A hospital purchasing body for eleven public hospitals is replacing its heart catheter rooms by tender. It needs a ceiling-mounted X-ray C-arm with a patient table, for angiography. We'd build about 300 a year, counting similar tenders.

**Patient and table**
- 200 kg patient, with 2,000 mm of top clear beyond its support.
- The top comes down to 850 mm or lower for transfer, has at least 280 mm of lift in all, and swings out 90 degrees.
- It tilts and rolls 12 degrees each way.
- The hospitals' accessories clamp on 25 x 10 mm rails.

**Imaging**
- 20 x 20 cm field.
- Side views to 90 degrees either way, with the stand at the head end or at the table's side.
- Rotational runs over 200 degrees at 50 degrees a second.
- 750 mm free between the two heads.
- 2,400 mm of travel along the table.

**Room**
- Ceiling steel lies 2,705 mm above the floor, with M12 fixings every 560 mm. The floor takes M16 anchors.
- 6.0 m of ceiling length is free.
- The ceiling carries 1,000 kg; the whole delivery may weigh 1,500 kg.
- Existing cabinets supply 48 V and 24 V DC, cooling water, and 100 kW at up to 125 kV.

**Safety and duty**
- IEC 60601-1 and 60601-2-43. Leakage radiation at most 1 mGy/h at 1 m.
- Nothing that carries weight may sink or swing when power fails.
- Twelve patients a day for ten years, wiped with disinfectant after each.

**Money and making**
Tenders are scored mostly on price. Works cost should stay under EUR 75,000 without X-ray tube insert, collimator and detector. We're plate and machine builders. We can't grind anything longer than a metre, and large covers must manage with cheap tools.

**Design reasoning**

## Loads that size the stand and table

- **Table reach.** With the top fully out, the patient's centre is 1.63 m ahead of the lift: 1,962 N x 1.63 m, plus 392 N of top x 1.34 m, is 3.7 kN m. The frame behind the lift takes some back, so I use 3.6 kN m.
- **Ceiling.** About 525 kg hangs under a 200 kg carriage, roughly 0.95 m off the swivel axis: about 4.9 kN m.
- **Floor.** The isocentre lies 1,090 mm up. The C's outermost parts reach about 1,034 mm from it, which leaves 56 mm below.

## Where the real choices lie

| Question | Taken | Alternative, and why it loses |
|---|---|---|
| 180 degrees of orbit | C of 185.5 degrees in a sledge, which runs on a short guide arc | One fixed holder takes up 25.5 degrees of the C, so the C needs 205.5: a horn 0.34 m longer on the side where staff stand |
| C's weight about the rotation axis | The motor carries it | It asks about 1,080 N m; a counterweight 0.5 m out weighs 220 kg and breaks the ceiling limit |
| C and guide arc | Hollow aluminium extrusion, rolled | The same section in steel weighs 2.9 times as much; carbon fibre works against the cost aim |
| Curved running faces | Hard stainless wires, 10 mm square, in milled seats | Bare aluminium can't bear 1,500 MPa of contact; ground steel arcs are beyond our machines |
| Table lift | Ball guides and one screw | A scissor at 20 degrees needs 5.1 kN / tan 20 = 14 kN of thrust |

## Hanging it from the ceiling

Eight track rollers run inside two rails, 643 mm apart at their tracks. With the arm square to the rails, the rollers on its side carry 4.9 / 0.643 / 4 + 7.1 / 8 = 2.8 kN each; with the arm at a slant, the worst carries about 3.3 kN. On the other side the sum is 1 kN upward, so each rail has a steel track above the rollers as well as below.

A slewing ring carries a cast arm and a welded, curved column. The column ends in a crossed-roller bearing, whose axis passes through the isocentre.

## Two arcs, sixteen rollers

The sledge moves 42 degrees on the guide arc, and the C 160 degrees in the sledge: -102 to +100 together. Each arc has eight V-rollers on eccentric pins, so play is set at assembly. I estimate 9 kN on the worst roller, which is rated at 28 kN static.

## What each axis needs and gets

Needs for rotation, sledge and orbit are estimates still to be tested.

| Axis | Needs | Drive | Gives |
|---|---|---|---|
| Travel | 725 kg x 0.5 m/s2 = 360 N, plus rolling | 400 W, 100:1, 110 mm pinion | 1,400 N |
| Swivel | inertia and friction only | 400 W, 230 x 116/18 | 1,500 N m |
| Rotation | 1,080 N m | 1.5 kW, 80 x 74/20 | 1,200 N m |
| Sledge | 1,070 N m | 400 W, 70 x 776/45 | 1,250 N m |
| Orbit | 615 N m | 400 W, 70 x 686/45 | 1,100 N m |
| Detector lift | 20 kg = 200 N | 100 W, 1.5:1, 4 mm lead | 640 N |
| Table lift | 520 kg = 5.1 kN | 750 W, 3:1, 5 mm lead | 7.6 kN |
| Tilt | 3.6 kN m | 20 kN screw x 0.25 m | 5.0 kN m |
| Roll | patient, top and frame 175 mm off centre and leaning: 0.8 kN m | 400 W, 1000:1 | 1.05 kN m |
| Top, lengthwise | 240 kg x sin 15 = 610 N | 400 W, 3:1, 16 mm lead | 1,250 N |

## A table that reaches 2.2 m

A ram runs between two posts on four rails with eight blocks. The block rows are 104 mm apart, so each block takes 3.6 / 0.104 / 4 = 8.7 kN, a quarter of its 36 kN. Milled shoulders in the posts carry that, not the screws.

Above the ram sit the tilt frame, the cradle, a cross slide and the long slide. The cross slide floats by hand. Three magnet bars lock it with 3 x 1,050 N, against 340 kg x sin 15 = 860 N.

## Keeping the radiation in

At 125 kV and 3 kW the tube runs at 24 mA. Bare, it gives about 0.12 mGy/mAs x 24 x 3,600 = 10,400 mGy/h at 1 m, so the housing may pass one ten-thousandth. Lead 3 mm thick passes about 0.8 of that. Oil enters through four 3 mm holes, as narrow as the lead is thick. What slants through them must be worked out, and a lead baffle added if it is too much.

## Materials and making at 300 a year

| Pieces | Material | Process, and what it asks |
|---|---|---|
| Rails, duct | aluminium 6063-T6 | extruded, with the track slots in the section |
| Guide arc, C | aluminium 6061-T6 | extruded, rolled soft, aged; 0.5 mm left for milling the wire seats |
| Top arm, holder, sledge frame | aluminium A356 | sand cast; 1.5 degrees of draft |
| Carriage, column, posts, ram, cradle | steel S355 | laser cut and welded; bearing, guide and pivot seats cut afterwards |
| Arc racks | steel C45 | laser cut with their teeth, bonded on |
| Roller blocks | aluminium 7075-T6 | sawn from extrusions, seats reamed |
| Large covers | ABS, 4 to 5 mm | vacuum formed on cheap tools |
| Smaller covers | ABS, 3 mm | injection moulded |
| Pods, hose elbow | PA6, 3 mm | rotation moulded |
| Bellows | EPDM | pressed in two halves |
| Tube linings | lead | sheet, rolled or spun |

Gearmotors, bearings, guides, screws, tube insert, collimator, detector and the carbon tabletop are bought.

## Hoses instead of slip rings

Rotation covers 330 degrees, so one bundle can follow the whole stand. A rolling loop in the ceiling duct takes up the travel, and three hoses of 3,150, 1,940 and 1,980 mm take up swivel, rotation and orbit. The longest slides in two rings, one of them on a boom that trails the swivel. A fourth hose serves the table.

Every axis that weight could move has a brake that closes without power. Both lifts have a second brake on the screw itself, in case a belt breaks. The stop circuit has two wired channels.

## Building and servicing it

The arm is bolted to the carriage while its screws are free from above, and the whole runs in at the end of the rails that later takes the encoder's shelf. The sledge turns onto the guide arc from its upper end. The C then enters sideways, and the near roller blocks shut it in. The table goes up from the floor plate. Plinth halves slide off sideways to bare the anchors, and the bellows opens on hook-and-loop tape.

## Check against the tender

The second controller named below isn't in the model that follows, and holds up its release.

- **Patient, reach:** designed for 200 kg, load test to come; reach met, 2,229 mm against 2,000.
- **Height, swing-out:** met; 772 to 1,097 mm against 850 and 280 of lift, and 120 degrees each way against 90.
- **Tilt and roll:** met, 15 degrees against 12. At the lowest height with everything extended, 15 degrees of both would put the tip on the floor, and the controller prevents it. At 12 degrees the unloaded tip stays about 80 mm clear; its sag under the patient has still to be worked out.
- **Accessory rails, field:** met; 25 x 10 mm, 20 x 20 cm.
- **Side views:** met; orbit -102 to +100 degrees, rotation -150 to +180, against 90 either way.
- **Rotational run:** speed met, 3,000 rpm / 296 = 10.1 rpm, or 61 degrees a second against 50; range met, 330 degrees against 200; run-up to be tested.
- **Opening, travel:** met; 865 mm against 750, and 2,700 against 2,400.
- **Ceiling length:** met; 5,131 of 6,000 mm in use, and 5.87 m while fitting: 4.33 m of rail, 0.05 m of end cap and 1.49 m for the carriage, which runs in where the encoder's shelf goes later. That is why the rails end 50 mm past their travel stops; 0.3 m more at each end would take 6.5 m. Lifting the carriage in with 0.13 m to spare has still to be tried. At the end of travel two rollers stand 70 and 160 mm beyond the last clamp, which then bears 3.3 x (2 + 0.23 / 0.56) = 8.0 kN, against 6.6 kN on the others; the buyer must confirm that the ceiling bears it there, and it has still to be load-tested.
- **Ceiling fixings:** met; the rails' clamps sit 560 mm apart and reach 2,620 + 70 + 15 = 2,705 mm; they and the cable duct's seven straps have 13.5 mm holes for M12, as 11 mm would take only M10.
- **Floor anchors:** met for size, four M16; their pull has still to be worked out.
- **Supplies:** open; the buyer must confirm 48 V at 80 A (140 A peak) for the stand and 40 A (80 A) for the table, 24 V at 10 A each, 2.4 l/min of water, and 200 Hz for the tube's anode.
- **Mass:** not shown yet; I estimate 900 kg on the ceiling against 1,000, and 1,350 kg in all against 1,500, so the parts' weights must be summed.
- **Leakage:** to be tested on every housing, as the margin is thin.
- **IEC standards:** missed until the second controller named below is there, as one fault could crush someone; the rest is to be tested.
- **Power failure, ten-year duty, disinfectant:** to be tested; wear over 12 x 365 x 10 = 43,800 patients must be worked out first.
- **Cost:** not costed; the parts must be priced against EUR 75,000. Rolled extrusions, laser-cut racks, formed covers and catalogue drives serve it.

Open before release:
- Rotation has only 11% of torque in hand; if the weighed C asks more, its drive must be geared lower.
- The lower hose may hang about 50 mm above the floor; it needs a ring to hold it up.
- The lowered, fully leaning cradle passes its column by an estimated 2.5 mm; the gap must be worked out with tolerances, and widened if they use it up.
- The bellows' folding is unproven; a sample must fold through the whole range.
Not accepted: only the controller keeps stand and table apart, and a fault in it could crush someone. A second, safety-rated controller with its own position sensors must halt both through the stop circuit before they meet, before the tip meets the floor, and whenever a drive runs on after its control is let go, as someone between them is caught sooner; its cost and the stopping distances have to be worked out.

design.py (build123d, millimetres) builds the pieces and their assembly, and ends with product, the parts list, where each made piece names the folder of its shop programs. Its other words: bodies: what moves as one, the first standing still; joins: how the copies of a body hold; joints: a tree, each at 0 in the pose drawn; stops: copies that meet at the end of a range; loops: pins that close a linkage; couples: gears, screws, belts and cables; cables: drawn only; order: each copy with the way it comes from, and how far; show: about six seconds of the product at work; stands: false if it is held, hung or bolted down; mounted: what a wall, door or bench holds; slings: cloth or cord fast to two bodies; carries: the load of its use; yearly: how many are made in a year; spec: the ratings, loads, sizes and flows of such a product; drives: what moves each axis; tools: tool points with their payload. Part 1 of 9:

FILE: design.py
"""Ceiling-mounted angiography C-arm with its patient table."""
import math
from contextlib import contextmanager
from functools import cache
from typing import NamedTuple

from build123d import *


# ---- Pose and main heights
CEILING, ISOCENTRE = 2705, 1090
SWIVEL, ROTATION, SLEDGE_ANGLE, ORBIT, HEAD_TURN = 43, 55.5, -6, 22, 41
COVER_WALL, MOULD_WALL, COVER_DRAFT, MOULD_DRAFT, CAST_DRAFT = 4, 3, 2, 0.75, 1.5
CUT_FIT, KEY_PLAY, GRINDING_STOCK = 0.3, 0.3, 0.15  # play of a pilot in a laser-cut hole, and over a key
BACKLASH = 0.05  # of each gear, as a share of its module
SKIRT, GLUE_LINE = 15, 0.1  # a formed cover is drawn SKIRT past its trimmed rim

# ---- ISO metric screws: pitch, clearance hole, cap head diameter, button head diameter and height
PITCH = {3: 0.5, 4: 0.7, 5: 0.8, 6: 1, 8: 1.25, 10: 1.5, 12: 1.75, 16: 2, 20: 2.5}
CLEARANCE = {3: 3.4, 4: 4.5, 5: 5.5, 6: 6.6, 8: 9, 10: 11, 12: 13.5, 16: 17.5}
CAP_HEAD = {3: 5.5, 4: 7, 5: 8.5, 6: 10, 8: 13, 10: 16, 12: 18}
COUNTERBORE = {3: 6.5, 4: 8.5, 5: 10.5, 6: 11.5, 8: 15, 10: 18, 12: 20}
BUTTON_HEAD = {3: (5.7, 1.65), 4: (7.6, 2.2), 5: (9.5, 2.75), 6: (10.5, 3.3), 8: (14, 4.4)}
SOCKET = {3: 2.5, 4: 3, 5: 4, 6: 5, 8: 6, 10: 8, 12: 10}


class Motor(NamedTuple):
    """Catalogue sizes of a right-angle servo gearmotor with brake and encoder"""
    flange: float
    plate: float
    holes: float
    screw: int
    pilot: float
    body: float
    length: float
    axis: float
    square: float
    reach: float
    shaft: float
    key: float
    key_top: float


SMALL_DRIVE = Motor(92, 10, 37, 6, 50, 80, 128, 98, 60, 210, 20, 6, 12.5)  # key DIN 6885 6 x 6
LARGE_DRIVE = Motor(130, 14, 53, 8, 80, 115, 118, 72, 80, 238, 32, 10, 19)  # key DIN 6885 10 x 8
ROTATION_MOTOR = LARGE_DRIVE._replace(square=90, reach=258)  # the same gearbox with a larger motor
CRADLE_GEARBOX = Motor(160, 15, 65, 12, 110, 160, 160, 72, 60, 238, 45, 0, 0)  # its shaft is splined

# ---- Crossed-roller bearing of the rotation axis and the table swivel
ROLLER_BORE, ROLLER_RACE, ROLLER_OD, ROLLER_WIDTH, ROLLER_STEP, ROLLER_PLAY = 115, 176, 240, 28, 2, 0.15
ROLLER_INNER_PCD, ROLLER_OUTER_PCD = 147, 210

# ---- Node board and servo amplifier
BOARD_L, BOARD_W, BOARD_T, BOARD_CORNER, BOARD_HOLES, BOARD_GAP = 110, 76, 1.6, 3, (100, 66), 8
PLUGS = {"supply": (-22, -29), "bus": (22, -29), "brakes": (-22, 29), "inputs": (18, 29)}
AMPLIFIER_L, AMPLIFIER_W, AMPLIFIER_H, AMPLIFIER_HOLES = 110, 70, 28, 122

# ---- Boxes on a foot: length, width, height
STAND_CONTACTOR, TABLE_CONTACTOR, RELAY, INLET, SMALL_BOX = (70, 45, 75), (70, 45, 40), (90, 45, 38), (50, 40, 28), (40, 30, 22)
HV_COUPLER, WATER_BLOCK, COOLER, READ_HEAD, READ_NOSE = (280, 70, 70), (60, 50, 40), (130, 56, 100), (30, 20, 16), 12

# ---- Ceiling rails and cable duct
RAIL_LENGTH, RAIL_W, RAIL_H, RAIL_WEB, RAIL_X, RAIL_Y, RAIL_Z = 4330, 62, 70, 8, 222, 338, 2620
TRACK_W, TRACK_T, TRACK_Y, TRACK_Z, LOAD_ROLLER = 25, 4, -16.5, (10, 49.3), 35
CLAMP_PITCH, CLAMP_L, CLAMP_W, RAIL_HOLE_PITCH, RAIL_CAP_L = 560, 80, 124, 400, 48
TRAVEL, BUFFER_L, STOP_L, STOP_H = 2700, 15, 60, 22
RACK_SIZE, RACK_SPAN, RACK_PINION = 20, (-2040, 840), 110  # module 2
DUCT_X, DUCT_Y, DUCT_Z, DUCT_LIP, DUCT_WALL, DUCT_SCREW_Z = (-1290, 2700), (-620, -420), (2590, 2698), 2555, 3, 2638
STRAP_W, STRAP_T, STRAP_ARMS, SHELF_X, SHELF_T = 65, 4, (150, 80), (2340, 3140), 4
ANCHOR_CLAMP, SADDLE_L, SADDLE_T, SADDLE_NOSE, SADDLE_TOE, ANCHOR_BLOCK = 5, 96, 10, 60, 5, (110, 28, 22)  # which clamp of the far rail is the saddle
DRUM_D, DRUM_WAIST, DRUM_X, ENCODER_CASE, RAIL_BOX, WIRE_EYE = 70, 46, -62, (66, 60, 56), (100, 70, 60), (4, -8, 31)

# ---- Carriage; z = 0 is the underside of its base plate
CARRIAGE_Z, BASE_L, BASE_W, BASE_T, FRAME_T, SIDE_Z = 2502, 1100, 580, 20, 15, (-30, 175)
DECK_X, DECK_W, DECK_Z, LOAD_ROLLER_X, SIDE_ROLLER, SIDE_ROLLER_X = (520, 690), 670, 96, (400, 490), 40, 668
ROLLER_STUD, ROLLER_THREAD, ROLLER_WASHER, SIDE_SEAT, RING_DOWEL = 32.5, 17, 6, 10.05, (16, 40)  # stud of a track roller KR35
TRAVEL_DRIVE_X, ROLLER_SEAT, SWITCH_AT, SWITCH_GAP, CAM_X, CAM_SIZE = 606, 16.05, (645, 250), 5, 2000, (30, 25, 50)
HOOD_X, HOOD_W, HOOD_Z, HOOD_EDGE, HOOD_HOLE = (-712, 780), 730, (2445, 2592), 32, 478
SLEW_BORE, SLEW_RACE, SLEW_H, SLEW_STEP, SLEW_INNER_PCD, SLEW_OUTER_PCD = 260, 352, 45, 5, 300, 404
SLEW_MODULE, SLEW_TEETH, SLEW_PINION, SLEW_FACE, SLEW_HUB, SLEW_HUB_D = 4, 116, 18, 36, 16, 58
HOSE, CUFF_D, CUFF_L, RING_W, CABLE_HOLE = 78, 94, 60, 26, 50
OUTLET_AT, OUTLET_ANGLE, OUTLET_L, OUTLET_HEEL = (-605, 2526), 50, 90, 45  # the hose leaves the hood's far side at a slant
STAY_END, STAY_ROOT, STAY_T, HANGER, HANGER_SLOT, HANGER_DROP, EYE_D = (-846, 520), (-680, -600), 10, (30, 25, 40), (8, 22), 31, 12
SHOULDER_D, SHOULDER_HEAD, SHOULDER_PLAY = 10, (16, 7), 0.2  # a hanger swivels on a shoulder screw ISO 7379
# The boom carries 60 N of hose and cables at its head: 125 MPa in its rod, and 5 MPa on its bush
BOOM_X, BOOM_Z, BOOM_L, BOOM_D, BOOM_RISE, BOOM_SWING, BOOM_HEAD, BOOM_SEAT = -945, 1360, 816, 16, 4, 42, (70, 25, 25), 28
BOOM_HUB, BOOM_BUSH_L, BOOM_WASHER = (45, 30), 50, (24, 2)

# ---- Top arm and curved column, measured from the isocentre
ARM_W, ARM_END, ARM_NOSE, ARM_Z, ARM_WALL, ARM_FLOOR = 320, -912, 40, (1170, 1325), 24, 16
FLANGE_R, FLANGE_X, FLANGE_Z, BOSS_D, CAST_STOCK = 236, (-378, 44), 1348, (364, 440), 3
SLEW_PHASE = SWIVEL + 180 / SLEW_TEETH  # a gap of the ring faces the pinion's tooth
TONGUE_X, TONGUE_T, DOWEL_D = (-985, -384), 15, 8
COLUMN_R, COLUMN_PLATE, COLUMN_BACK, COLUMN_HALF, COLUMN_FOOT = 1490, 8, 1672, 126, -165
LIP_R, COLUMN_COVER_R, COLUMN_COVER_HALF, COLUMN_COVER_Z, COLUMN_COVER_WALL = 1520, 1698, 168, (-170, 1348), 5
COLUMN_ANGLES, BACK_ANGLES, BACK_R = (6, 51.6), (21, 45), 1656
PLATE_X, PLATE_HALF, PLATE_SEAT, PLATE_BORE = (-1515, -1490), 155, 3, 182  # bearing plate
MOTOR_PLATE_X, GEAR_X, GEAR_MODULE, GEAR_TEETH, GEAR_FACE, GEAR_RECESS, GEAR_HUB = (-1646, -1634), -1649, 3, (74, 20), 30, 190, (52, 10)
ROTATION_DRIVE_Z = GEAR_MODULE * sum(GEAR_TEETH) / 2
SHAFT_D, SHAFT_BORE, SHAFT_FLANGE, SHAFT_FLANGE_T, GEAR_PCD = 112, 60, 170, 14, 88
CHEEK_EDGE, CHEEK_SLOPE = ((-382, -90), (-325, -136), (86, -74), (112, 0)), 6  # lower edge of a cheek, from the rim; how much lower it lies at the arm's side
PANEL_T, CHEEK_DEPTH, SOCKET_AT, SOCKET_L = 6, 42, (-1230, 75, 1280), 190
LOWER_CUFF_AT, ROTATION_ENCODER_X = (-1578, 0), -1630  # the cuff is level with the rotation axis, round which its hose winds either way

# ---- Holder, guide arc and sledge
ARC_R, ARC_HALF, ARC_TRACK, ARC_ANGLES, ARC_ENDS = (1172, 1320), 165, 1240, (-43, 21), (-916, 486)
SADDLE_X, SADDLE_HALF, SADDLE_LAND, HUB_D, HUB_BORE, SPIGOT = (-1345, -1326), (150, 180), 50, 176, 96, 4
GROOVE_DEPTH, WIRE, WIRE_DEPTH, WIRE_OFFSET = 21.5, 10, 20, 17
WIRE_SEAT, WIRE_FLANK, SEAT_STOCK, WIRE_END, WIRE_HOLE, ARC_STOP = 5.05, 5.4, 0.5, 7, (14.5, 9), (30, 161, 15)
# The worst roller carries 9 kN (C near level, at the end of its orbit): 1500 MPa on the wire's faces, 260 MPa in its pin, 150 MPa on the pin's seat, 115 MPa in the block's flange, 7.4 kN in each screw
ORBIT_ROLLER, ORBIT_ROLLER_W, ORBIT_COLLAR, ROLLER_STAGGER, BLOCK_L, ARC_BLOCK_L, BLOCK_HALF, BLOCK_ANGLE = 40, 16, 15, 21.5, 90, 94, 42, 8
ORBIT_PIN, PIN_RELIEF, BLOCK_TOP, C_BLOCK_FLANGE = (20, 27), (19, 9), 50, (1092, 25)
SLEDGE_R, SLEDGE_HALF, SLEDGE_LENGTH, SLEDGE_WALL, SLEDGE_PARTING = (1040, 1158), 135, 404, 22, -1085
ORBIT_RACK_W, ORBIT_RACK_Y, RACK_LAND, RACK_CLAMP_L, ORBIT_FACE, ORBIT_HUB = 20, 62, 5, 44, 24, (44, 18)
ORBIT_MODULE, ORBIT_TEETH, C_TEETH, ARC_TEETH = 3, 45, 686, 776  # the racks' teeth are counted round a whole circle; 1500 N at the peak give 52 MPa at their roots
ORBIT_DRIVE_R = ORBIT_MODULE * (C_TEETH + ORBIT_TEETH) / 2
POD_R, POD_MID, POD_Y, POD_D, POD_FLAT, POD_ANGLES, POD_WALL, POD_WINDOW = 1097, 1091, 218, 162, 296, (-18, 12), 3, (1025, 216)  # POD_R is its ports', and POD_MID its own
ELBOW_D, ELBOW_FOOT, ELBOW_TAIL, ELBOW_SPAN, SLEDGE_SLOT = 96, 20, 50, Vector(-118, -93), (-1136, -1058, 74, 108)
SLEDGE_COVER_R, SLEDGE_COVER_Y, SLEDGE_COVER_HALF = (936, 1020, 1038), (102, 154, SLEDGE_HALF + C_BLOCK_FLANGE[1] + MOULD_WALL), 195
C_R, C_HALF, C_TRACK, C_ANGLES = (903, 1022), 100, 988, (-102.5, 83)

# ---- The C and its two heads; z runs along the beam toward the detector
C_LAND, C_SHOULDER, C_END_HOLES = 42, 917, ((992, 71), (936, 78))
PIPE_ANGLE, PIPE_R, PIPE_D, PIPE_Y, PIPE_BEND, PIPE_TAIL = -12, 846, 104, (-58, 175), 78, 70
TUBE_Z, TUBE_D, TUBE_WALL, TUBE_X, TUBE_NECK, TUBE_TAIL, ANODE_D = -785, 192, 13, (-105, 108), 116, -290, 140
TUBE_DECK_X, TUBE_DECK_HALF, TUBE_DECK_Z, TUBE_POST_X, TUBE_PORT = (-420, 188), 92, (-697, -682), (-415, -365), 44
TUBE_FLAT, TUBE_CAP_D, HV_CABLE, COOLANT_HOSE = TUBE_DECK_Z[0] - TUBE_Z, 190, 18, 10
LEAD, INSERT_TAIL, INSERT_NOSE, INSERT_FLAT, INSERT_PILOT, HV_SOCKET, HV_FLANGE = 3, 60, 68, 28, 6, (84, 10), (120, 10)
LINING_X, LINING_BEND = (TUBE_X[0] + 5 + GLUE_LINE, TUBE_X[1] - 5 - GLUE_LINE), 3
INLET_HOLE, INLET_HOLES, INLET_PCD = 3, 4, 6  # the oil's way through the cathode lining
TUBE_FOOT_T, TUBE_COVER_HALF, TUBE_COVER_R, TUBE_COVER_TOP, TUBE_BROW, TUBE_NOSE, TUBE_CHIN = 20, 165, 930, -668, 228, (334, -740, -806), -107.5
TUBE_FACET, FACET_ANGLE, FACET_EDGE, GUARD_T, GUARD_EDGE = 46, 36, 22, 3, (7, 54)  # the guard's edges lie so far behind the brow's slope
MAT, MAT_Z, BUMPER_T, BUMPER_LEAD, GUARD_TRAVEL, GUARD_PCD = (100, 20, 1.2), -778, 8, (-56, 0), 6, 228  # collision guards
TURN_BORE, TURN_RACE, TURN_H, TURN_STEP, TURN_PCD = 48, 86, 15, 2, (66, 104)  # geared ring of each head
TURN_MODULE, TURN_TEETH, TURN_PINION, TURN_FACE, TURN_PLATE_T, TURN_MOTOR, TURN_PILOT = 1.5, 84, 20, 12, 8, (32, 70, 6), 14
COLLIMATOR_HALF, COLLIMATOR_TOP, COLLIMATOR_BODY, COLLIMATOR_LEAD = 102, -465 - BUMPER_T, 54, (-82, 0)
COLLIMATOR_FACE, COLLIMATOR_STEP, COLLIMATOR_Z, COLLIMATOR_NOSE = 0.46, 2, (-638, -556, -502), (70, 66)  # half of a main face, as a share of the half width
LIFT, LIFT_PLATE_X, LIFT_PLATE_HALF, LIFT_PLATE_Z = 300, (-100, -85), 94, (596, 1014)
MINI_RAIL, MINI_BLOCK, MINI_RAIL_Y, MINI_RAIL_Z, MINI_BLOCK_Z = (15, 10), (32, 42, 16), 58, (592, 1008), (613, 683)  # 15 mm profile rail
SLIDE_T, SLIDE_HALF, SHELF_Z, LIFT_SCREW_X, LIFT_SCREW_D, LIFT_NUT_Z, LIFT_MOTOR_X = 10, 97, (597, 607), -40, 12, (668, 698), 22.8
LIFT_TEETH, LIFT_SERVO, LIFT_BRAKE = (30, 20), (40, 105, 8), (32, 19, 39)  # HTD 3M
NECK_Z, NECK_R, NECK_FRONT, SLIDE_BACK = (555, 594, 646, 660), (136.5, 129), 119, -83  # the neck's rim, knee, shoulder and collar
SLIDE_FRONT = ((660, 118), (700, 98), (750, 70), (820, 32), (900, 4), (960, -6), (1020, -10))  # height, front face
FIN_HALF, FIN_SEAM, FIN_BOTTOM, FIN_TOP, LIFT_LEAD_Y = 97, 0.3, 592, 924, 26
DETECTOR_HALF, DETECTOR_CORNER, DETECTOR_FACE, BAND_Z, DETECTOR_SHOULDER, DETECTOR_OPENING, DETECTOR_PANEL = 137, 26, 400, (464, 492), 548, 200, (110, 440, 490)
TURRET_R, BAND_SCREW_X, KEY, KEY_HEIGHT, WING_HALF, WING_HEIGHT, WING_T = 131.5, 60, (16, 28, 1.5), 37, (52, 16), (54, 66, 186), (3, 16)  # heights are from the housing's rim
PANEL_EARS = (117, 30)  # its screws stand outside the housing of the 200 mm field
STATOR_D, STATOR_CORE, STATOR_PRESS, SEAL_CORD, SEAL_CHAMFER, SEAL_WASHER = 104, (-160, -100), 0.08, 2, 2.7, 1.5
STATOR_RING, STATOR_RING_T = (96, 138), 3

TURN_PHASE = 180 / TURN_TEETH  # a gap of the ring faces the pinion's tooth

# ---- Table, measured from its swivel axis on the floor; +x is the foot end
TABLE_X, FLOOR_X, FLOOR_HALF, FLOOR_T, PLINTH_H = 1545, (-290, 245), 280, 20, 46
SWIVEL_PLATE_X, SWIVEL_PLATE_HALF, SWIVEL_PLATE_Z = (-198, 183), 195, (50, 70)
POST_X, POST_T, POST_TOP, WEB_TOP, FLOOR_LEAD_X = (-165, 60), 25, 570, 470, 44
INLET_ANGLE, INLET_R, ANCHOR_X, ANCHOR_Y, BLIND_X, BLIND_HALF, BLIND_CASE, BLIND_BAR = 75, 226, (-130, 190), 236, (181.5, 182.5), 56, 42, 6
# The overhang's 3.6 kN m loads each of the lift's eight blocks with 8.7 kN, a quarter of its static rating; the shoulders of their grooves take it
POST_SEAT, RAM_SEAT, SEAT_PLAY, SHIM = 4, 2, 0.04, 1
BRAKE_D, BRAKE_PCD, PEG_R, TABLE_SWIVEL = (244, 316), 280, 168, 120
GUIDE_RAIL, GUIDE_BLOCK, GUIDE_HOLES, GUIDE_PITCH = (23, 22), (48, 84, 36), 17.5, 60  # 25 mm profile rail
POST_TOOLING, RAM_TOOLING = ((-48, 130), (-48, 450)), ((-48, 300), (-48, 680))  # holes that hold the plates on the mill
TABLE_LIFT, RAM_X, RAM_T, RAM_Z, RAM_RAIL_X, RAM_BLOCK_Z = (-175, 150), (-135, 65), 15, (245, 761), (-105, 10), (438, 542)
NUT_PLATE_Z, RIB_Y, RIB_END, COLLAR_Z, COLUMN_SCREW_X, COLUMN_SCREW_D, COLUMN_NUT_Z = (330, 350), (38, 50), 262, (443, 451), -20, 32, (318, 390)
COLUMN_TEETH, COLUMN_PULLEY_Z, COLUMN_MOTOR, COLUMN_SERVO = (60, 20), 114, (123, 117, 153), (80, 170, 19)  # HTD 5M
PIVOT_X, PIVOT_Z, PIVOT_D, JOURNAL, BUSH_D, BUSH_FLANGE, ACTUATOR_X, ACTUATOR_Z, TILT = -45, 740, 20, 22, 28, 3, 215, 382, 15
TILT_FRAME_X, TILT_FRAME_T, TILT_TAIL, SHAFT_BUSH_D, PIN_PRESS, JOURNAL_PLAY = (-150, 272), 60, 50, 50, 0.02, 0.04
SPLINE, SPLINE_L = (8, 36, 42, 7), 30  # ISO 14, 8 x 36 x 42: 1050 N m give 100 MPa on the flanks and 115 MPa in the shaft
CRADLE_X, CRADLE_HALF, CRADLE_Z, CRADLE_DRIVE_X, CROSS_RAIL_X, CROSS_SLIDE = (-265, 890), 262, (780, 800), 360, (-228, 318), 175
CRADLE_TAIL_HALF, POST_WINDOW, POST_BROW, NOSE_TOP = 258, (200, 205), (-140, 505, 525), 510  # the lowered plate leans down round the posts and the pedestal cover, and over the nose
FRAME_X, FRAME_HALF, FRAME_FLOOR_T, BEAM_W, BEAM_Z, LONG_RAIL_Y, LONG_SLIDE = (-560, 918), 250, 12, 45, (826, 938), 150, (-780, 470)
TOP_CARRIAGE_X, TOP_CARRIAGE, PEG, MAGNET_L, MAGNET_W, MAGNET_HOLES = 335, (230, 380, 15), (16, 25), 160, 48, 100
SLIDE_BUFFER, DECK_RECESS = (30, 25), (20, 12)  # the loaded top sags 7 mm at the frame's head end, and has 14
LONG_SCREW_D, LONG_LEAD, LONG_SCREW_AT, LONG_NUT, LONG_BUFFER, LONG_CASE, LONG_MOTOR = 16, 16, (30, 862), (60, 36), (26, 12), (43, 62, 28), (60, 170)
TOP_X, TOP_HALF, TOP_HEAD_HALF, TOP_SHOULDER, TOP_Z, TOP_BODY_END = (-2012, 803), 225, 115, -1690, (886, 947), 450
MATTRESS_END, MATTRESS_T, TOP_DECK, LEDGE = 725, 50, 7, (28, 60, 20)  # the ledge under the accessory post: length, half width, depth
SHEET_T, PEDESTAL_Z, PEDESTAL_SEAM, NOSE_X, NOSE_HALF, APRON_X, APRON_HALF, APRON_Z = 1.5, (53, 520), -106, -203, 205, (-224, 293), 226, (261, 347)
BELLOWS_X, BELLOWS_HALF, BELLOWS_CORNER, BELLOWS_FOLD, BELLOWS_PITCH, BELLOWS_FOLDS, BELLOWS_CREST, BELLOWS_WALL = (-248, 335), 248, 62, 18, 22, 12, 5, 1.5
VALANCE_X, VALANCE_Z, VALANCE_T, BULGE_X, BULGE_Z, BULGE_HALF, BULGE_R, BULGE_CHAMFER = -271, (733, 822), 3, (394, 563), (600, 731.5), 252, 76, 10
PAN_X, PAN_HALF, PAN_END_R, PAN_EDGE, PAN_OPENING = (465, 936), CRADLE_HALF + VALANCE_T, 80, 22, (530, 240)
FOOT_COVER_X, FOOT_COVER_HALF, FOOT_COVER_R, FOOT_COVER_EDGE, TAIL_X, TAIL_HALF, TAIL_T = 720, 258, 18, 12, (700, 930), 228, 2
SIDE_RAIL, SIDE_RAIL_X, SIDE_RAIL_Z, STANDOFF, SHORT_RAIL_L, LOWER_RAIL_X = (25, 10), (-545, 710), 897.5, (14, 25), 130, (-8, 56)  # accessory rail 25 x 10
SHORT_RAIL_AT, RAIL_BRACKET, POST_D, POST_LENGTHS, LOWER_POST_AT = (746, 765), (120, 10, 28), 16, (72, 120), (812, -205)
MODULES = (("Stick module", -471, 88), ("Stick module", -382, 88), ("Collimator module", -293, 124), ("Screen module", -167, 228), ("Pan module", 63, 102))  # name, x, width
MODULE_Y, MODULE_Z, MODULE_CHIN, MODULE_R, MODULE_EDGE, STICK_PITCH, FLOOR_LEADS = (-399, -289), (842, 892, 926), -390, (10, 16), 7, 32, (100, 160)
MODULE_JAW, BACK_Y, BACK_TONGUE, MODULE_LEAD = 868, (-267, -288, -292, -315), 5, (-330, 862)  # a module's back: its jaw, both faces of its web, and its tongue
APRON_TIE, TIE_SCREWS_X, RAIL_CATCH, CATCH_LEAN, EARTH_PIN_AT, EARTH_COLLAR = (18, 4), ((-95,), (-74, 255)), (52, 14, 5), 15, (800, 792), (10, 7)
SCREEN, SCREEN_WINDOW, SCREEN_T = (-90, 90, -30, 40, 5), (-80, 80, -22, 32, 5), 2


# ======== Modelling aids: each works on the part that is being built ========
CUT, KEEP = Mode.SUBTRACT, Mode.INTERSECT
PX, NX, PY, NY, PZ, NZ = (1, 0, 0), (-1, 0, 0), (0, 1, 0), (0, -1, 0), (0, 0, 1), (0, 0, -1)
HERE, SIDES = Location(), (-1, 1)
PLANES = {"x": (Plane.YZ, 1), "y": (Plane.XZ, -1), "z": (Plane.XY, 1)}


def sin(a):
    return math.sin(math.radians(a))


def cos(a):
    return math.cos(math.radians(a))


def lean(height):
    """How far a moulded wall of that height leans in."""
    return height * math.tan(math.radians(MOULD_DRAFT))


def polar(r, a):
    """x, z of the point r from the isocentre, a degrees above the rotation axis."""
    return -r * cos(a), r * sin(a)


def on_arc(r, z):
    """x, z of the point r from the isocentre at the height z."""
    return -math.sqrt(r * r - z * z), z


def aim(point, way, x=None):
    """A place at the point, its z along the way."""
    return Plane(point, x_dir=x, z_dir=way).location


def circle_of(pcd, count, z=0, start=0, way=PZ):
    return [aim((pcd / 2 * cos(start + k * 360 / count), pcd / 2 * sin(start + k * 360 / count), z), way) for k in range(count)]


def corners(dx, dy, z=0, way=PZ, x=0, y=0):
    return [aim((x + i * dx, y + j * dy, z), way) for i in SIDES for j in SIDES]


def outline(points):
    """A face through (u, v) corners; a third number rounds the corner, or chamfers it if negative, and ("arc", u, v) bends the side through that point."""
    if isinstance(points, Face):
        return points
    plain, edges = [p[1:] if p[0] == "arc" else p[:2] for p in points], []
    back = lambda p, q: tuple(u + (u - v) * p[2] / math.dist(p[:2], q) for u, v in zip(p[:2], q))
    points = [q for k, p in enumerate(points) for q in ([back(p, plain[k - 1]), back(p, plain[(k + 1) % len(plain)])] if p[0] != "arc" and len(p) == 3 and p[2] < 0 else [p])]
    if sum(a[0] * b[1] - a[1] * b[0] for a, b in zip(plain, plain[1:] + plain[:1])) < 0:
        points = points[::-1]
    for k, p in enumerate(points):
        if p[0] != "arc":
            q = points[(k + 1) % len(points)]
            edges.append(Edge.make_three_point_arc(p[:2], q[1:], points[(k + 2) % len(points)][:2]) if q[0] == "arc" else Edge.make_line(p[:2], q[:2]))
    face = Face(Wire(edges))
    for p in points:
        if p[0] != "arc" and len(p) == 3 and p[2]:
            face = face.fillet_2d(p[2], [min(face.vertices(), key=lambda v: math.dist((v.X, v.Y), p[:2]))])
    return face if face.normal_at().Z > 0 else -face


def rect(u0, u1, v0, v1, r=0, r1=None):
    """Corners of a rectangle, rounded by r at u0 and by r1 at u1."""
    r1 = r if r1 is None else r1
    return [(u0, v0, r), (u1, v0, r1), (u1, v1, r1), (u0, v1, r)]


def both_sides(half):
    """A whole outline from its half on the side of +v."""
    flip = [(p[0], p[1], -p[2]) if p[0] == "arc" else (p[0], -p[1], *p[2:]) for p in half if p[0] == "arc" or p[1]]
    return [*half, *flip[::-1]]


def circle(d):
    return Face(Wire.make_circle(d / 2))


def inset(points, by):
    face = outline(points)
    inner = Face(face.outer_wire().offset_2d(-by, kind=Kind.INTERSECTION)) if by else face
    return inner if inner.normal_at().Z > 0 else -inner


def prism(axis, points, a, b, mode=Mode.ADD, at=HERE, taper=0):
    """Extrudes an outline (in y z, x z or x y) along the axis from a to b."""
    plane, sign = PLANES[axis]
    face = (at * plane.offset(sign * a).location) * outline(points)
    way = Plane(at * plane.location).z_dir * sign * math.copysign(1, b - a)
    extrude(face if face.normal_at().dot(way) > 0 else -face, amount=abs(b - a), taper=taper, mode=mode)


def block(x0, x1, y0, y1, z0, z1, r=0, mode=Mode.ADD, at=HERE):
    prism("z", rect(x0, x1, y0, y1, r), z0, z1, mode, at)


def rod(d, z0, z1, at=HERE, mode=Mode.ADD):
    """A cylinder along z of the place, or of each of several."""
    add([p * Solid.make_cylinder(d / 2, z1 - z0, Plane.XY.offset(z0)) for p in (at if isinstance(at, list) else [at])], mode=mode)


def bore(d, z0, z1, at=HERE):
    rod(d, z0, z1, at, CUT)


def slot(width, travel, z0, z1, at=HERE):
    """A slot along x in which a screw can be set."""
    a, r = travel / 2, width / 2
    prism("z", [(-a, -r), (a, -r), ("arc", a + r, 0), (a, r), (-a, r), ("arc", -a - r, 0)], z0, z1, CUT, at)


def lathe(points, at=HERE, mode=Mode.ADD):
    """Revolves an outline of (radius, z) about z."""
    revolve((at * Plane.XZ.location) * outline(points), Axis(at.position, Plane(at).z_dir), mode=mode)


def bow(section, a0, a1, mode=Mode.ADD):
    """Revolves a section of (radius, y) about the orbit axis from the angle a0 to a1."""
    revolve((Rot(0, a0, 0) * Plane((0, 0, 0), x_dir=NX, z_dir=NZ).location) * outline(section), Axis.Y, a1 - a0, mode=mode)


def dome(points, depth, edge, wall=0, draft=COVER_DRAFT):
    """The solid under a formed cover, with its rim on z = 0; with wall, the room inside it."""
    with BuildPart() as part:
        prism("z", inset(points, wall / cos(draft) - SKIRT * sin(draft) / cos(draft)), -SKIRT, depth - wall, taper=draft)
        fillet(part.faces().sort_by(Axis.Z)[-1].edges(), edge - wall)
    return part.part


def cup(points, depth, edge, wall=0):
    """The solid under a moulded cover, with its rim on z = 0; with wall, the room inside it."""
    with BuildPart() as part:
        prism("z", inset(points, wall), 0, depth - wall, taper=MOULD_DRAFT)
        fillet(part.faces().sort_by(Axis.Z)[-1].edges(), edge - wall)
    return part.part


def shell(body, wall=COVER_WALL):
    """Adds the skin between body(0) and body(wall), trimmed at its rim."""
    add(body(0))
    add(body(wall), mode=CUT)
    split(bisect_by=Plane.XY)


def folded(points, t):
    """The section of a bent sheet: points (u, v, inner radius) along one face, the metal to the left of the way."""
    ways = [(Vector(q[:2]) - Vector(p[:2])).normalized() for p, q in zip(points, points[1:])]
    near, far = [], []
    for p, a, b in zip(points, [ways[0], *ways], [*ways, ways[-1]]):
        q = Vector(p[:2]) + Vector(-a.Y - b.Y, a.X + b.X) * (t / (1 + a.dot(b)))
        r, left = (p[2] if len(p) == 3 else 0), a.cross(b).Z > 0
        near.append((*p[:2], r and r + t * left))
        far.append((q.X, q.Y, r and r + t * (not left)))
    return near + far[::-1]


def gear(module, teeth, backlash, fillet=0):
    """A spur gear's outline with 20 degree involute flanks and a tooth on +x; fillet rounds a pinion's roots."""
    pitch, base = module * teeth / 2, module * teeth / 2 * cos(20)
    tip, root = pitch + module, pitch - 1.25 * module
    involute = lambda r: math.tan(math.acos(base / r)) - math.acos(base / r)
    half = lambda r: (math.pi * module / 2 - backlash) / (2 * pitch) + involute(pitch) - involute(max(r, base))
    start, points = max(root, base), []
    for k in range(teeth):
        at = lambda r, a: (r * math.cos(a + 2 * math.pi * k / teeth), r * math.sin(a + 2 * math.pi * k / teeth))
        mid = (start + tip) / 2 - 0.15 * module
        flank = lambda s: [(*at(root, s * half(root)), fillet)] * (start > root) + [at(start, s * half(start)), ("arc", *at(mid, s * half(mid))), at(tip, s * half(tip))]
        points += flank(-1) + flank(1)[::-1]
    return outline(points)


def gear_blank(tip, face, hole, hub=0, hub_length=0):
    """A pinion before its teeth are cut; the hub lies below z = 0."""
    with BuildPart() as part:
        rod(tip, 0, face)
        if hub:
            rod(hub, -hub_length, 0)
        bore(hole, -hub_length, face)
    return part.part


def keyed_bore(drive, z0, z1, at=HERE):
    bore(drive.shaft, z0, z1, at)
    block(0, drive.key_top + KEY_PLAY, -drive.key / 2 - 0.03, drive.key / 2 + 0.03, z0, z1, mode=CUT, at=at)


def keyed_pinion(module, teeth, face, hub, hub_length, drive=LARGE_DRIVE):
    """For a gearmotor: teeth from z = 0, the hub with its set screw below them."""
    with BuildPart() as part:
        prism("z", gear(module, teeth, module * BACKLASH, module / 2 * (teeth < 30)), 0, face)
        rod(hub, -hub_length, 0)
        keyed_bore(drive, -hub_length, face)
        drill(grub(drive, hub, -hub_length / 2))
    return part.part


class Bolts(NamedTuple):
    """Like screws: each place is where a head bears, and its z points away from the work."""
    kind: str
    d: int
    length: float
    grip: float
    places: list
    sink: float = 0  # depth of the counterbore
    past: float = 0  # the thread runs this much further, through a wall

    def moved(self, *frames):
        return self._replace(places=[f * p for f in frames for p in self.places])

    @property
    def depth(self):
        return self.length + self.past + math.ceil(1.6 * PITCH[self.d])


def drill(*patterns, frame=HERE):
    """Cuts the clearance holes, counterbores and threads of screws; frame is the piece's place among them."""
    for b in patterns:
        r, hole, top = b.d * (0.4 if b.kind == "Forming screw" else 0.5), CLEARANCE[b.d] / 2, 0.4 * b.d
        steps = [(0, -b.depth), (r, -b.depth)]
        if b.kind == "Countersunk screw":
            steps += [(r, -b.grip), (hole, -b.grip), (hole, hole - 1.12 * b.d), (1.12 * b.d, 0), (0, 0)]
        elif not b.grip:
            steps += [(r, top), (0, top)]
        elif b.sink:
            steps += [(r, -b.grip), (hole, -b.grip), (hole, 0), (COUNTERBORE[b.d] / 2, 0), (COUNTERBORE[b.d] / 2, b.sink + top), (0, b.sink + top)]
        else:
            steps += [(r, -b.grip), (hole, -b.grip), (hole, top), (0, top)]
        tool = Solid.revolve(Plane.XZ * outline(steps), 360, Axis.Z)
        add([frame.inverse() * p * tool for p in b.places], mode=CUT)


def threads(*patterns, frame=HERE):
    """The tapped holes that screws ask of a bought piece."""
    ends = lambda b, p: [tuple((frame.inverse() * p * Pos(0, 0, -z)).position) for z in (b.grip, b.depth)]
    return [dict(zip(("from", "to"), ends(b, p)), male=False, d=b.d, pitch=PITCH[b.d]) for b in patterns for p in b.places]


def stud(d, z0, z1):
    return {"male": True, "d": d, "pitch": PITCH[d], "from": (0, 0, z0), "to": (0, 0, z1)}


def spaced(d, length, feet, wall=COVER_WALL, past=4):
    """Hexagon spacers standing on the feet, and the screws that hold a wall on their tops."""
    screw = next(n for n in (6, 8, 10, 12, 16, 20, 25) if n >= wall + 1.2 * d)
    return Bolts(f"Spacer {length:g} long", d, d + 3, 0, feet, past=past), Bolts("Button screw", d, screw, wall, [p * Pos(0, 0, length + wall) for p in feet])


def drive_bolts(drive, place, length, past=10):
    return Bolts("Cap screw", drive.screw, length, drive.plate, corners(drive.holes, drive.holes, -drive.plate, NZ), past=past).moved(place)


def board_bolts(place, past=10):
    return spaced(3, BOARD_GAP, [place * p for p in corners(BOARD_HOLES[0] / 2, BOARD_HOLES[1] / 2)], BOARD_T, past)


def amplifier_bolts(*places, past=10):
    return Bolts("Cap screw", 4, 10, 3, [Pos(s * AMPLIFIER_HOLES / 2, 0, 3) for s in SIDES], past=past).moved(*places)


# ======== Frames of the links; the stand's have their origin in the isocentre, and -x toward the column ========
ARM = Pos(0, 0, ISOCENTRE) * Rot(0, 0, -SWIVEL)
HOLDER = ARM * Rot(-ROTATION, 0, 0)
SLEDGE = HOLDER * Rot(0, SLEDGE_ANGLE, 0)
C_ARM = HOLDER * Rot(0, ORBIT, 0)
HEADS = C_ARM * Rot(0, 0, HEAD_TURN)
FLIP = Rot(180, 0, 0)


# ======== Screw patterns ========
ROLLER_OUTER_BOLTS = Bolts("Cap screw", 8, 35, 19.5, circle_of(ROLLER_OUTER_PCD, 12, 19.5), sink=8.5, past=16)


def box_bolts(length, *places):
    return Bolts("Cap screw", 4, 8, 3, [Pos(s * (length / 2 + 6), 0, 3) for s in SIDES], past=16).moved(*places)


RAILS = [Pos(RAIL_X, s * RAIL_Y, RAIL_Z) * Rot(0, 0, 90 - 90 * s) for s in SIDES]
RAIL_ENDS = [Rot(0, 0, 0), Rot(0, 0, 180)]
WEB_Y, ROLLER_Z = RAIL_W / 2 - RAIL_WEB, TRACK_Z[0] + TRACK_T + LOAD_ROLLER / 2
CLAMPS = [Pos(k * CLAMP_PITCH, 0, RAIL_H) for k in range(-3, 4)]
CLAMP_BOLTS = Bolts("Cap screw", 10, 16, 4.5, [Pos(s * 22, 12, 4.5) for s in SIDES], sink=10.5, past=6)
WEB_HOLES = [k * RAIL_HOLE_PITCH for k in range(-5, 6)]
STRIP_BOLTS = Bolts("Button screw", 6, 12, 4, [aim((x, WEB_Y - 4, ROLLER_Z), NY) for x in WEB_HOLES])
RACK_BOLTS = Bolts("Button screw", 6, 20, RAIL_WEB, [aim((x, RAIL_W / 2, ROLLER_Z), PY) for x in range(-1900, RACK_SPAN[1], RAIL_HOLE_PITCH // 2)])  # through the web into the rack's back
RAIL_CAPS = [aim((s * RAIL_LENGTH / 2, 0, 0), (s, 0, 0), (0, s, 0)) for s in SIDES]
RAIL_CAP_FIXINGS = spaced(5, RAIL_CAP_L - MOULD_WALL, [Pos(s * 18, RAIL_H - 10, 0) for s in SIDES], MOULD_WALL, 0)
STOPS = [Pos(s * (TRAVEL / 2 + DECK_X[1] + BUFFER_L), 0, 0) * Rot(0, 0, 90 - 90 * s) for s in SIDES]
STOP_BOLTS = lambda y: Bolts("Cap screw", 8, 25, 13, [aim((x, y, -13), NZ) for x in (26, 48)], sink=9, past=4)
BUFFER = Bolts("Stud", 6, 10, 0, [aim((0, -14, -STOP_H / 2), NX)])
STOP_SIDE = 12
SHELF_BOLTS = Bolts("Cap screw", 8, 16, SHELF_T, [aim((x, -RAIL_Y - STOP_SIDE, RAIL_Z - SHELF_T), NZ) for x in (SHELF_X[0] + 12, SHELF_X[0] + 35)], past=4)  # between the travel stop and the rail's end
WIRE_ENCODER, TERMINAL_BOX = Pos(2612, -330, RAIL_Z), Pos(3052, -322, RAIL_Z)
ANCHOR = Pos(CLAMPS[ANCHOR_CLAMP].position.X, 0, 0)
ANCHOR_BOLTS = Bolts("Cap screw", 8, 35, ANCHOR_BLOCK[2] - 9 + STRIP_BOLTS.grip + RAIL_WEB, [aim((s * 28, WEB_Y - STRIP_BOLTS.grip - ANCHOR_BLOCK[2] + 9, ROLLER_Z), NY) for s in SIDES], sink=9, past=2)
ENCODER_FEET = box_bolts(0, HERE)._replace(places=[Pos(ENCODER_CASE[0] / 2 + 6, s * 20, 3) for s in SIDES])
DUCT_BOXES = [Pos(x, -475, DUCT_Z[0] + DUCT_WALL) for x in (2520, 2250)]  # high-voltage coupler and water couplings
DUCT_BOX_BOLTS = [box_bolts(size[0], place)._replace(length=6, past=1) for size, place in zip((HV_COUPLER, WATER_BLOCK), DUCT_BOXES)]
STRAPS = [Pos(RAIL_X + k * CLAMP_PITCH, 0, 0) for k in range(-2, 5)]
STRAP_BOLT = Bolts("Cap screw", 8, 12, STRAP_T, [aim((0, DUCT_Y[0] - STRAP_T, DUCT_SCREW_Z), NY)])

CARRIAGE = Pos(0, 0, CARRIAGE_Z)
CARRIAGE_SIDES = [Pos(0, s * (BASE_W + FRAME_T) / 2, 0) for s in SIDES]
CARRIAGE_ENDS = [Rot(0, 0, 0), Rot(0, 0, 180)]
LOAD_ROLLERS = [aim((i * x, j * (BASE_W / 2 + FRAME_T), RAIL_Z + ROLLER_Z - CARRIAGE_Z), (0, j, 0)) for j in SIDES for i in SIDES for x in LOAD_ROLLER_X]
SIDE_ROLLERS = [Pos(SIDE_ROLLER_X, s * (RAIL_Y - RAIL_W / 2 - SIDE_ROLLER / 2 - 0.05), DECK_Z + FRAME_T) for s in SIDES]
TRAVEL_DRIVE = aim((TRAVEL_DRIVE_X, -(RAIL_Y + WEB_Y - RACK_SIZE - RACK_PINION / 2 - 0.5), DECK_Z), PZ, PY)
TRAVEL_BOLTS = drive_bolts(SMALL_DRIVE, TRAVEL_DRIVE, 20)
RACK_PINION_AT = TRAVEL_DRIVE * Pos(0, 0, RAIL_Z + ROLLER_Z - RACK_SIZE / 2 - CARRIAGE_Z - DECK_Z)
LIMIT_SWITCHES = [Pos(s * SWITCH_AT[0], SWITCH_AT[1], DECK_Z + FRAME_T) for s in SIDES]
SWITCH_CAMS = [aim((s * CAM_X, WEB_Y - STRIP_BOLTS.grip, ROLLER_Z), NY, PX) for s in SIDES]
CAM_BOLT = Bolts("Cap screw", 6, 55, CAM_SIZE[2] - 7 + STRIP_BOLTS.grip, [Pos(0, 0, CAM_SIZE[2] - 7)], sink=7)
SWIVEL_DRIVE = aim((-SLEW_MODULE * (SLEW_TEETH + SLEW_PINION) / 2, 0, BASE_T), NZ, NX)
SWIVEL_BOLTS = drive_bolts(LARGE_DRIVE, SWIVEL_DRIVE, 30)
SLEW_RING = Pos(0, 0, -SLEW_H - SLEW_STEP)
SLEW_PINION_AT = SWIVEL_DRIVE * Pos(0, 0, BASE_T + SLEW_STEP + 6)
SLEW_INNER_BOLTS = Bolts("Cap screw", 12, 45, BASE_T, circle_of(SLEW_INNER_PCD, 12, BASE_T, 15))
SLEW_OUTER_BOLTS = Bolts("Cap screw", 12, 55, 32, circle_of(SLEW_OUTER_PCD, 12, 32, 15), sink=13, past=14)
RING_DOWELS = circle_of(SLEW_INNER_PCD, 2, BASE_T - RING_DOWEL[1])
CARRIAGE_BOARD, CONTACTOR, STAND_RELAY = Pos(280, 190, BASE_T), Pos(440, 190, BASE_T), Pos(110, -225, BASE_T)
CARRIAGE_AMPLIFIERS = [Pos(x, -200, BASE_T) for x in (280, -280)]
HOOD = aim((0, 0, HOOD_Z[1]), NZ, PX)
HOOD_SPACERS, HOOD_SCREWS = spaced(6, CARRIAGE_Z - HOOD_Z[0] - COVER_WALL, [aim((x, s * 262, 0), NZ) for x in (-480, -150, 150, 480) for s in SIDES], past=14)
HOOD_OUTLET = aim((OUTLET_AT[0], HOOD_W / 2, OUTLET_AT[1]), (-cos(OUTLET_ANGLE), sin(OUTLET_ANGLE), 0))
BOOM_PIVOT = Pos(BOOM_X, 0, ARM_Z[1] + TONGUE_T + BUSH_FLANGE) * Rot(0, 0, 180 + BOOM_SWING)  # z = 0 is the top of its bush
BOOM_ROD = Pos(0, 0, BOOM_Z - BOOM_PIVOT.position.Z) * Rot(0, -BOOM_RISE, 0)  # x runs along the rod
BOOM_TIP = BOOM_PIVOT * BOOM_ROD * Pos(BOOM_L, 0, 0)
BOOM_END_BOLT = Bolts("Cap screw", 8, 16, BOOM_WASHER[1], [aim((0, 0, -BOOM_BUSH_L - 0.3 - BOOM_WASHER[1]), NZ)])
HANGERS = [Pos(*STAY_END, CARRIAGE_Z + DECK_Z + FRAME_T - STAY_T - SHOULDER_PLAY) * Rot(0, 0, 180), ARM * BOOM_TIP * Pos(0, 0, -BOOM_HEAD[2] / 2 - SHOULDER_PLAY) * Rot(0, 0, -90)]  # z = 0 is the top, and x runs with the hose
HANGER_THREAD = Bolts("Stud", 8, 13, 0, [HERE])
RING_EYE, RING_BACK = Pos(0, -HOSE / 2 - 20, MOULD_WALL / 2 - RING_W / 2), Pos(0, HOSE / 2 + 4, 0)
HANGER_PIN = aim((0, 0, -HANGER_DROP), PX, NY)
HOSE_RINGS = [p * HANGER_PIN * RING_EYE.inverse() for p in HANGERS]
CUFF_SCREWS = Bolts("Forming screw", 3, 5, 0, [Rot(0, 0, a) * aim((HOSE / 2 + MOULD_WALL + 1.2 - lean(z), 0, z), PX) for a, z in ((-20, 12), (20, 12), (0, 45))])


def grub(drive, hub, z, place=HERE):
    """The set screw that bears on a gearmotor's key."""
    length = max(n for n in (6, 8, 10, 12, 16, 20) if n <= hub / 2 - drive.key_top + 1)
    return Bolts("Set screw", 6, length, 0, [place * aim((drive.key_top + length, 0, z), PX)])


ARM_SIDES = [aim((0, s * ARM_W / 2, ARM_Z[1]), (0, s * cos(CAST_DRAFT), -sin(CAST_DRAFT)), (-s, 0, 0)) for s in SIDES]  # x along the arm, y up from its rim
SLEW_SEAT = Pos(0, 0, CARRIAGE_Z - SLEW_H - SLEW_STEP - ISOCENTRE)
TONGUE_BOLTS = Bolts("Cap screw", 10, 35, TONGUE_T, [Pos(x, s * (ARM_W / 2 - 13), ARM_Z[1] + TONGUE_T) for x in (-885, -780, -660, -540, -420) for s in SIDES])
TONGUE_DOWELS = [Pos(x, s * (ARM_W / 2 - 13), ARM_Z[1] - 15) for x, s in ((-835, -1), (-480, 1))]
ROTATION_BEARING = aim((PLATE_X[1] - PLATE_SEAT, 0, 0), PX, PZ)
PLATE_TOOLING = corners(130, 100)  # holes that hold the plate on the mill
HOLDER_FACE = PLATE_X[1] - PLATE_SEAT + ROLLER_WIDTH + ROLLER_STEP
ROTATION_SHAFT = aim((PLATE_X[1] - PLATE_SEAT + ROLLER_STEP, 0, 0), NX, PZ)
SHAFT_LENGTH = ROTATION_SHAFT.position.X - GEAR_X

HOLDER_BOLTS = Bolts("Cap screw", 8, 60, SHAFT_FLANGE_T + ROLLER_WIDTH, circle_of(ROLLER_INNER_PCD, 12, SHAFT_FLANGE_T, 15)).moved(ROTATION_SHAFT)
GEAR_BOLTS = Bolts("Cap screw", 10, 30, 14, circle_of(GEAR_PCD, 12, SHAFT_LENGTH + 14)).moved(ROTATION_SHAFT)
ROTATION_GEAR = ROTATION_SHAFT * Pos(0, 0, SHAFT_LENGTH) * Rot(0, 0, 180 / GEAR_TEETH[0] - ROTATION)  # a gap faces the pinion's tooth
ROTATION_DRIVE = aim((MOTOR_PLATE_X[1], 0, ROTATION_DRIVE_Z), NX, PZ)
ROTATION_BOLTS = drive_bolts(LARGE_DRIVE, ROTATION_DRIVE, 25)
ROTATION_PINION = ROTATION_DRIVE * Pos(0, 0, MOTOR_PLATE_X[1] - GEAR_X)
MOTOR_PLATE_BOLTS = Bolts("Cap screw", 6, 20, COLUMN_PLATE, [aim((sum(MOTOR_PLATE_X) / 2, s * COLUMN_HALF, ROTATION_DRIVE_Z + z), (0, s, 0)) for z in (-60, -20, 20, 60) for s in SIDES])  # their play sets the mesh
ON_COLUMN = lambda r, a, s: Rot(0, a, 0) * aim((-r, s * COLUMN_HALF, 0), (0, s, 0), PZ)
COLUMN_BOARD, COLUMN_AMPLIFIERS = ON_COLUMN(1600, 16, 1), [ON_COLUMN(1600, a, 1) for a in (27, 33, 39)]
ROTATION_ENCODER = aim((ROTATION_ENCODER_X, COLUMN_HALF - COLUMN_PLATE, 0), NY, PZ)
ENCODER_BOLTS = Bolts("Cap screw", 4, 16, COLUMN_PLATE, [aim((s * 13, 0, -COLUMN_PLATE), NZ) for s in SIDES])
COLUMN_COVERS = [aim((0, s / 2, 0), (0, s, 0), (-s, 0, 0)) for s in SIDES]  # y is up in both
COLUMN_FIXINGS = [spaced(5, COLUMN_COVER_HALF - COLUMN_HALF - COLUMN_COVER_WALL, [ON_COLUMN(1548, a, s) for a in (2, 22, 46)], COLUMN_COVER_WALL) for s in SIDES]
COLUMN_FOOT_BOLTS = Bolts("Button screw", 4, 12, MOULD_WALL, [aim((x, s * (COLUMN_HALF - COLUMN_PLATE / 2), COLUMN_FOOT - 30 - MOULD_WALL), NZ) for x in (-1540, -1620) for s in SIDES])
COLUMN_FOOT_AT = aim((0, 0, COLUMN_COVER_Z[0] - 1), NZ, PX)
LOWER_CUFF = aim((LOWER_CUFF_AT[0], -COLUMN_COVER_HALF, LOWER_CUFF_AT[1]), NY)
HOSE_SOCKET = aim(SOCKET_AT, NX)

SADDLE_BOLTS = Bolts("Cap screw", 10, 40, 24, [aim((SADDLE_X[0], s * 122, 0), NX) for s in SIDES], past=10)
SADDLE_END_BOLTS = SADDLE_BOLTS._replace(length=50).moved(*(Pos(0, 0, s * 150) for s in SIDES))
END_OF = lambda a, s: Rot(0, a, 0) * aim((0, 0, 0), (0, 0, s), PX)  # z points out of that end of an arc
ARC_CAPS = [END_OF(a, s) for a, s in zip(ARC_ANGLES, SIDES)]
ARC_STOP_BOLTS = Bolts("Cap screw", 10, 40, ARC_STOP[2], corners(12, ARC_HALF - 34, ARC_STOP[2], x=-ARC_TRACK))
ARC_BUFFERS = BUFFER._replace(places=[aim((-ARC_TRACK, s * (ARC_HALF - 11), 0), NZ) for s in SIDES], past=4)
ARC_CAP_BOLTS = Bolts("Cap screw", 6, 16, MOULD_WALL, [Pos(-ARC_TRACK, s * 70, ARC_STOP[2] + MOULD_WALL) for s in SIDES], past=2)
BLOCKS = [[side * Rot(0, s * BLOCK_ANGLE, 0) for s in SIDES] for side in (FLIP, HERE)]
C_BLOCK_BOLTS = Bolts("Cap screw", 12, 45, C_BLOCK_FLANGE[1], [aim((-1054, SLEDGE_HALF + C_BLOCK_FLANGE[1], z), PY) for z in (-28, 0, 28)], past=10)
ARC_BLOCK_TOP = ARC_HALF + 35
ARC_BLOCK_BOLTS = Bolts("Cap screw", 10, 70, 50, [aim((-r, SLEDGE_HALF + 50, z), PY) for r in (1110, 1140) for z in (-24, 24)], sink=15, past=4)
SLEDGE_DRIVES = [aim((-ORBIT_DRIVE_R, s * SLEDGE_HALF, 0), (0, -s, 0), (sin(4), 0, -cos(4))) for s in SIDES]
SLEDGE_SHAFTS = [aim((-ORBIT_DRIVE_R, s * SLEDGE_HALF, 0), (0, -s, 0), PZ) for s in SIDES]
SLEDGE_PINION = Pos(0, 0, SLEDGE_HALF - ORBIT_RACK_Y - ORBIT_FACE / 2)
POD_FIXINGS = [spaced(5, POD_FLAT - POD_WALL - ARC_BLOCK_TOP, [Rot(0, BLOCK_ANGLE, 0) * aim((-POD_R - 4, s * ARC_BLOCK_TOP, 0), (0, s, 0))], POD_WALL, 0) for s in SIDES]
POD_STAYS = [spaced(5, POD_FLAT - POD_WALL - SLEDGE_HALF, [aim((-POD_R, s * SLEDGE_HALF, 60), (0, s, 0))], POD_WALL, 16) for s in SIDES]
SLEDGE_COVER_BOLT = Bolts("Button screw", 4, 10, MOULD_WALL, [aim((7 - SLEDGE_COVER_R[2], SLEDGE_COVER_Y[2], 0), PY)])


def orbit_rollers(track, half):
    """The seats of a block's two rollers: each is tilted 45 degrees, and bears on two faces of one wire."""
    out = (WIRE + ORBIT_ROLLER) / 2 + 0.05
    back = ORBIT_ROLLER_W / 2 + ORBIT_COLLAR
    x = on_arc(track, ROLLER_STAGGER)[0]
    return [aim((x - s * (WIRE_OFFSET + (back - out) * sin(45)), half - WIRE_DEPTH + (out + back) * sin(45), s * ROLLER_STAGGER), (s, -1, 0)) for s in SIDES]


def roller_locks(track, half):
    """From each end of a block a set screw bears in the relief of a roller's eccentric pin, and locks it as it was set."""
    middles = [(seat * Pos(0, 0, -ORBIT_PIN[1] / 2)).position for seat in orbit_rollers(track, half)]
    return Bolts("Set screw", 8, 16, 0, [aim(p + Vector(0, 0, s * (PIN_RELIEF[0] / 2 + 16)), (0, 0, s)) for s, p in zip(SIDES, middles)])


def wire_holes(track, half, end=HERE):
    """Takes the ends of an arc's four wires, with room for them to grow."""
    bore(WIRE_HOLE[0], 0, WIRE_HOLE[1], [end * p for p in corners(WIRE_OFFSET, half - WIRE_DEPTH, x=-track)])


def rack_clamps(r, angles, y, out):
    """The places of the two clamps on a rack's face of the radius r; out is 1 on a convex face."""
    rise = 0 if out > 0 else (RACK_CLAMP_L / 2) ** 2 / (2 * r)  # on a concave face the clamp stands on its ends
    return [Rot(0, a - s * 1.6, 0) * aim((-r - out * rise, y, 0), (-out, 0, 0), PZ) for a, s in zip(angles, SIDES)]


def rack_phase(teeth, at):
    """The angle of a rack's tooth next to its 0, where its pinion stands at the angle 'at' with a tooth square to the line of centres."""
    return (at + (ORBIT_TEETH / 4 % 1 + 0.5) * 360 / teeth) % (360 / teeth)


RACK_CLAMP_BOLTS = Bolts("Button screw", 5, 16, 4.1 + RACK_LAND, [Pos(s * 12, 0, 4) for s in SIDES], past=4)
ARC_RACK, C_RACK = Rot(0, rack_phase(ARC_TEETH, SLEDGE_ANGLE), 0), Rot(0, rack_phase(C_TEETH, SLEDGE_ANGLE - ORBIT), 0)
ARC_RACK_CLAMPS, C_RACK_CLAMPS = rack_clamps(ARC_R[0] - RACK_LAND, ARC_ANGLES, ORBIT_RACK_Y, -1), rack_clamps(C_R[1] + RACK_LAND, C_ANGLES, -ORBIT_RACK_Y, 1)


C_ENDS = [END_OF(a, s) for a, s in zip(C_ANGLES, SIDES)]
C_END_POINTS = [(-r, s * y) for r, y in C_END_HOLES for s in SIDES]
C_BUFFERS = BUFFER._replace(places=[aim((-C_TRACK, s * (C_HALF - 11), 0), NZ) for s in SIDES])  # catch the rollers 20 mm or more past the orbit's range
TUBE_FOOT_BOLTS = Bolts("Cap screw", 8, 40, TUBE_FOOT_T, [C_ENDS[0] * Pos(x, y, TUBE_FOOT_T) for x, y in C_END_POINTS])
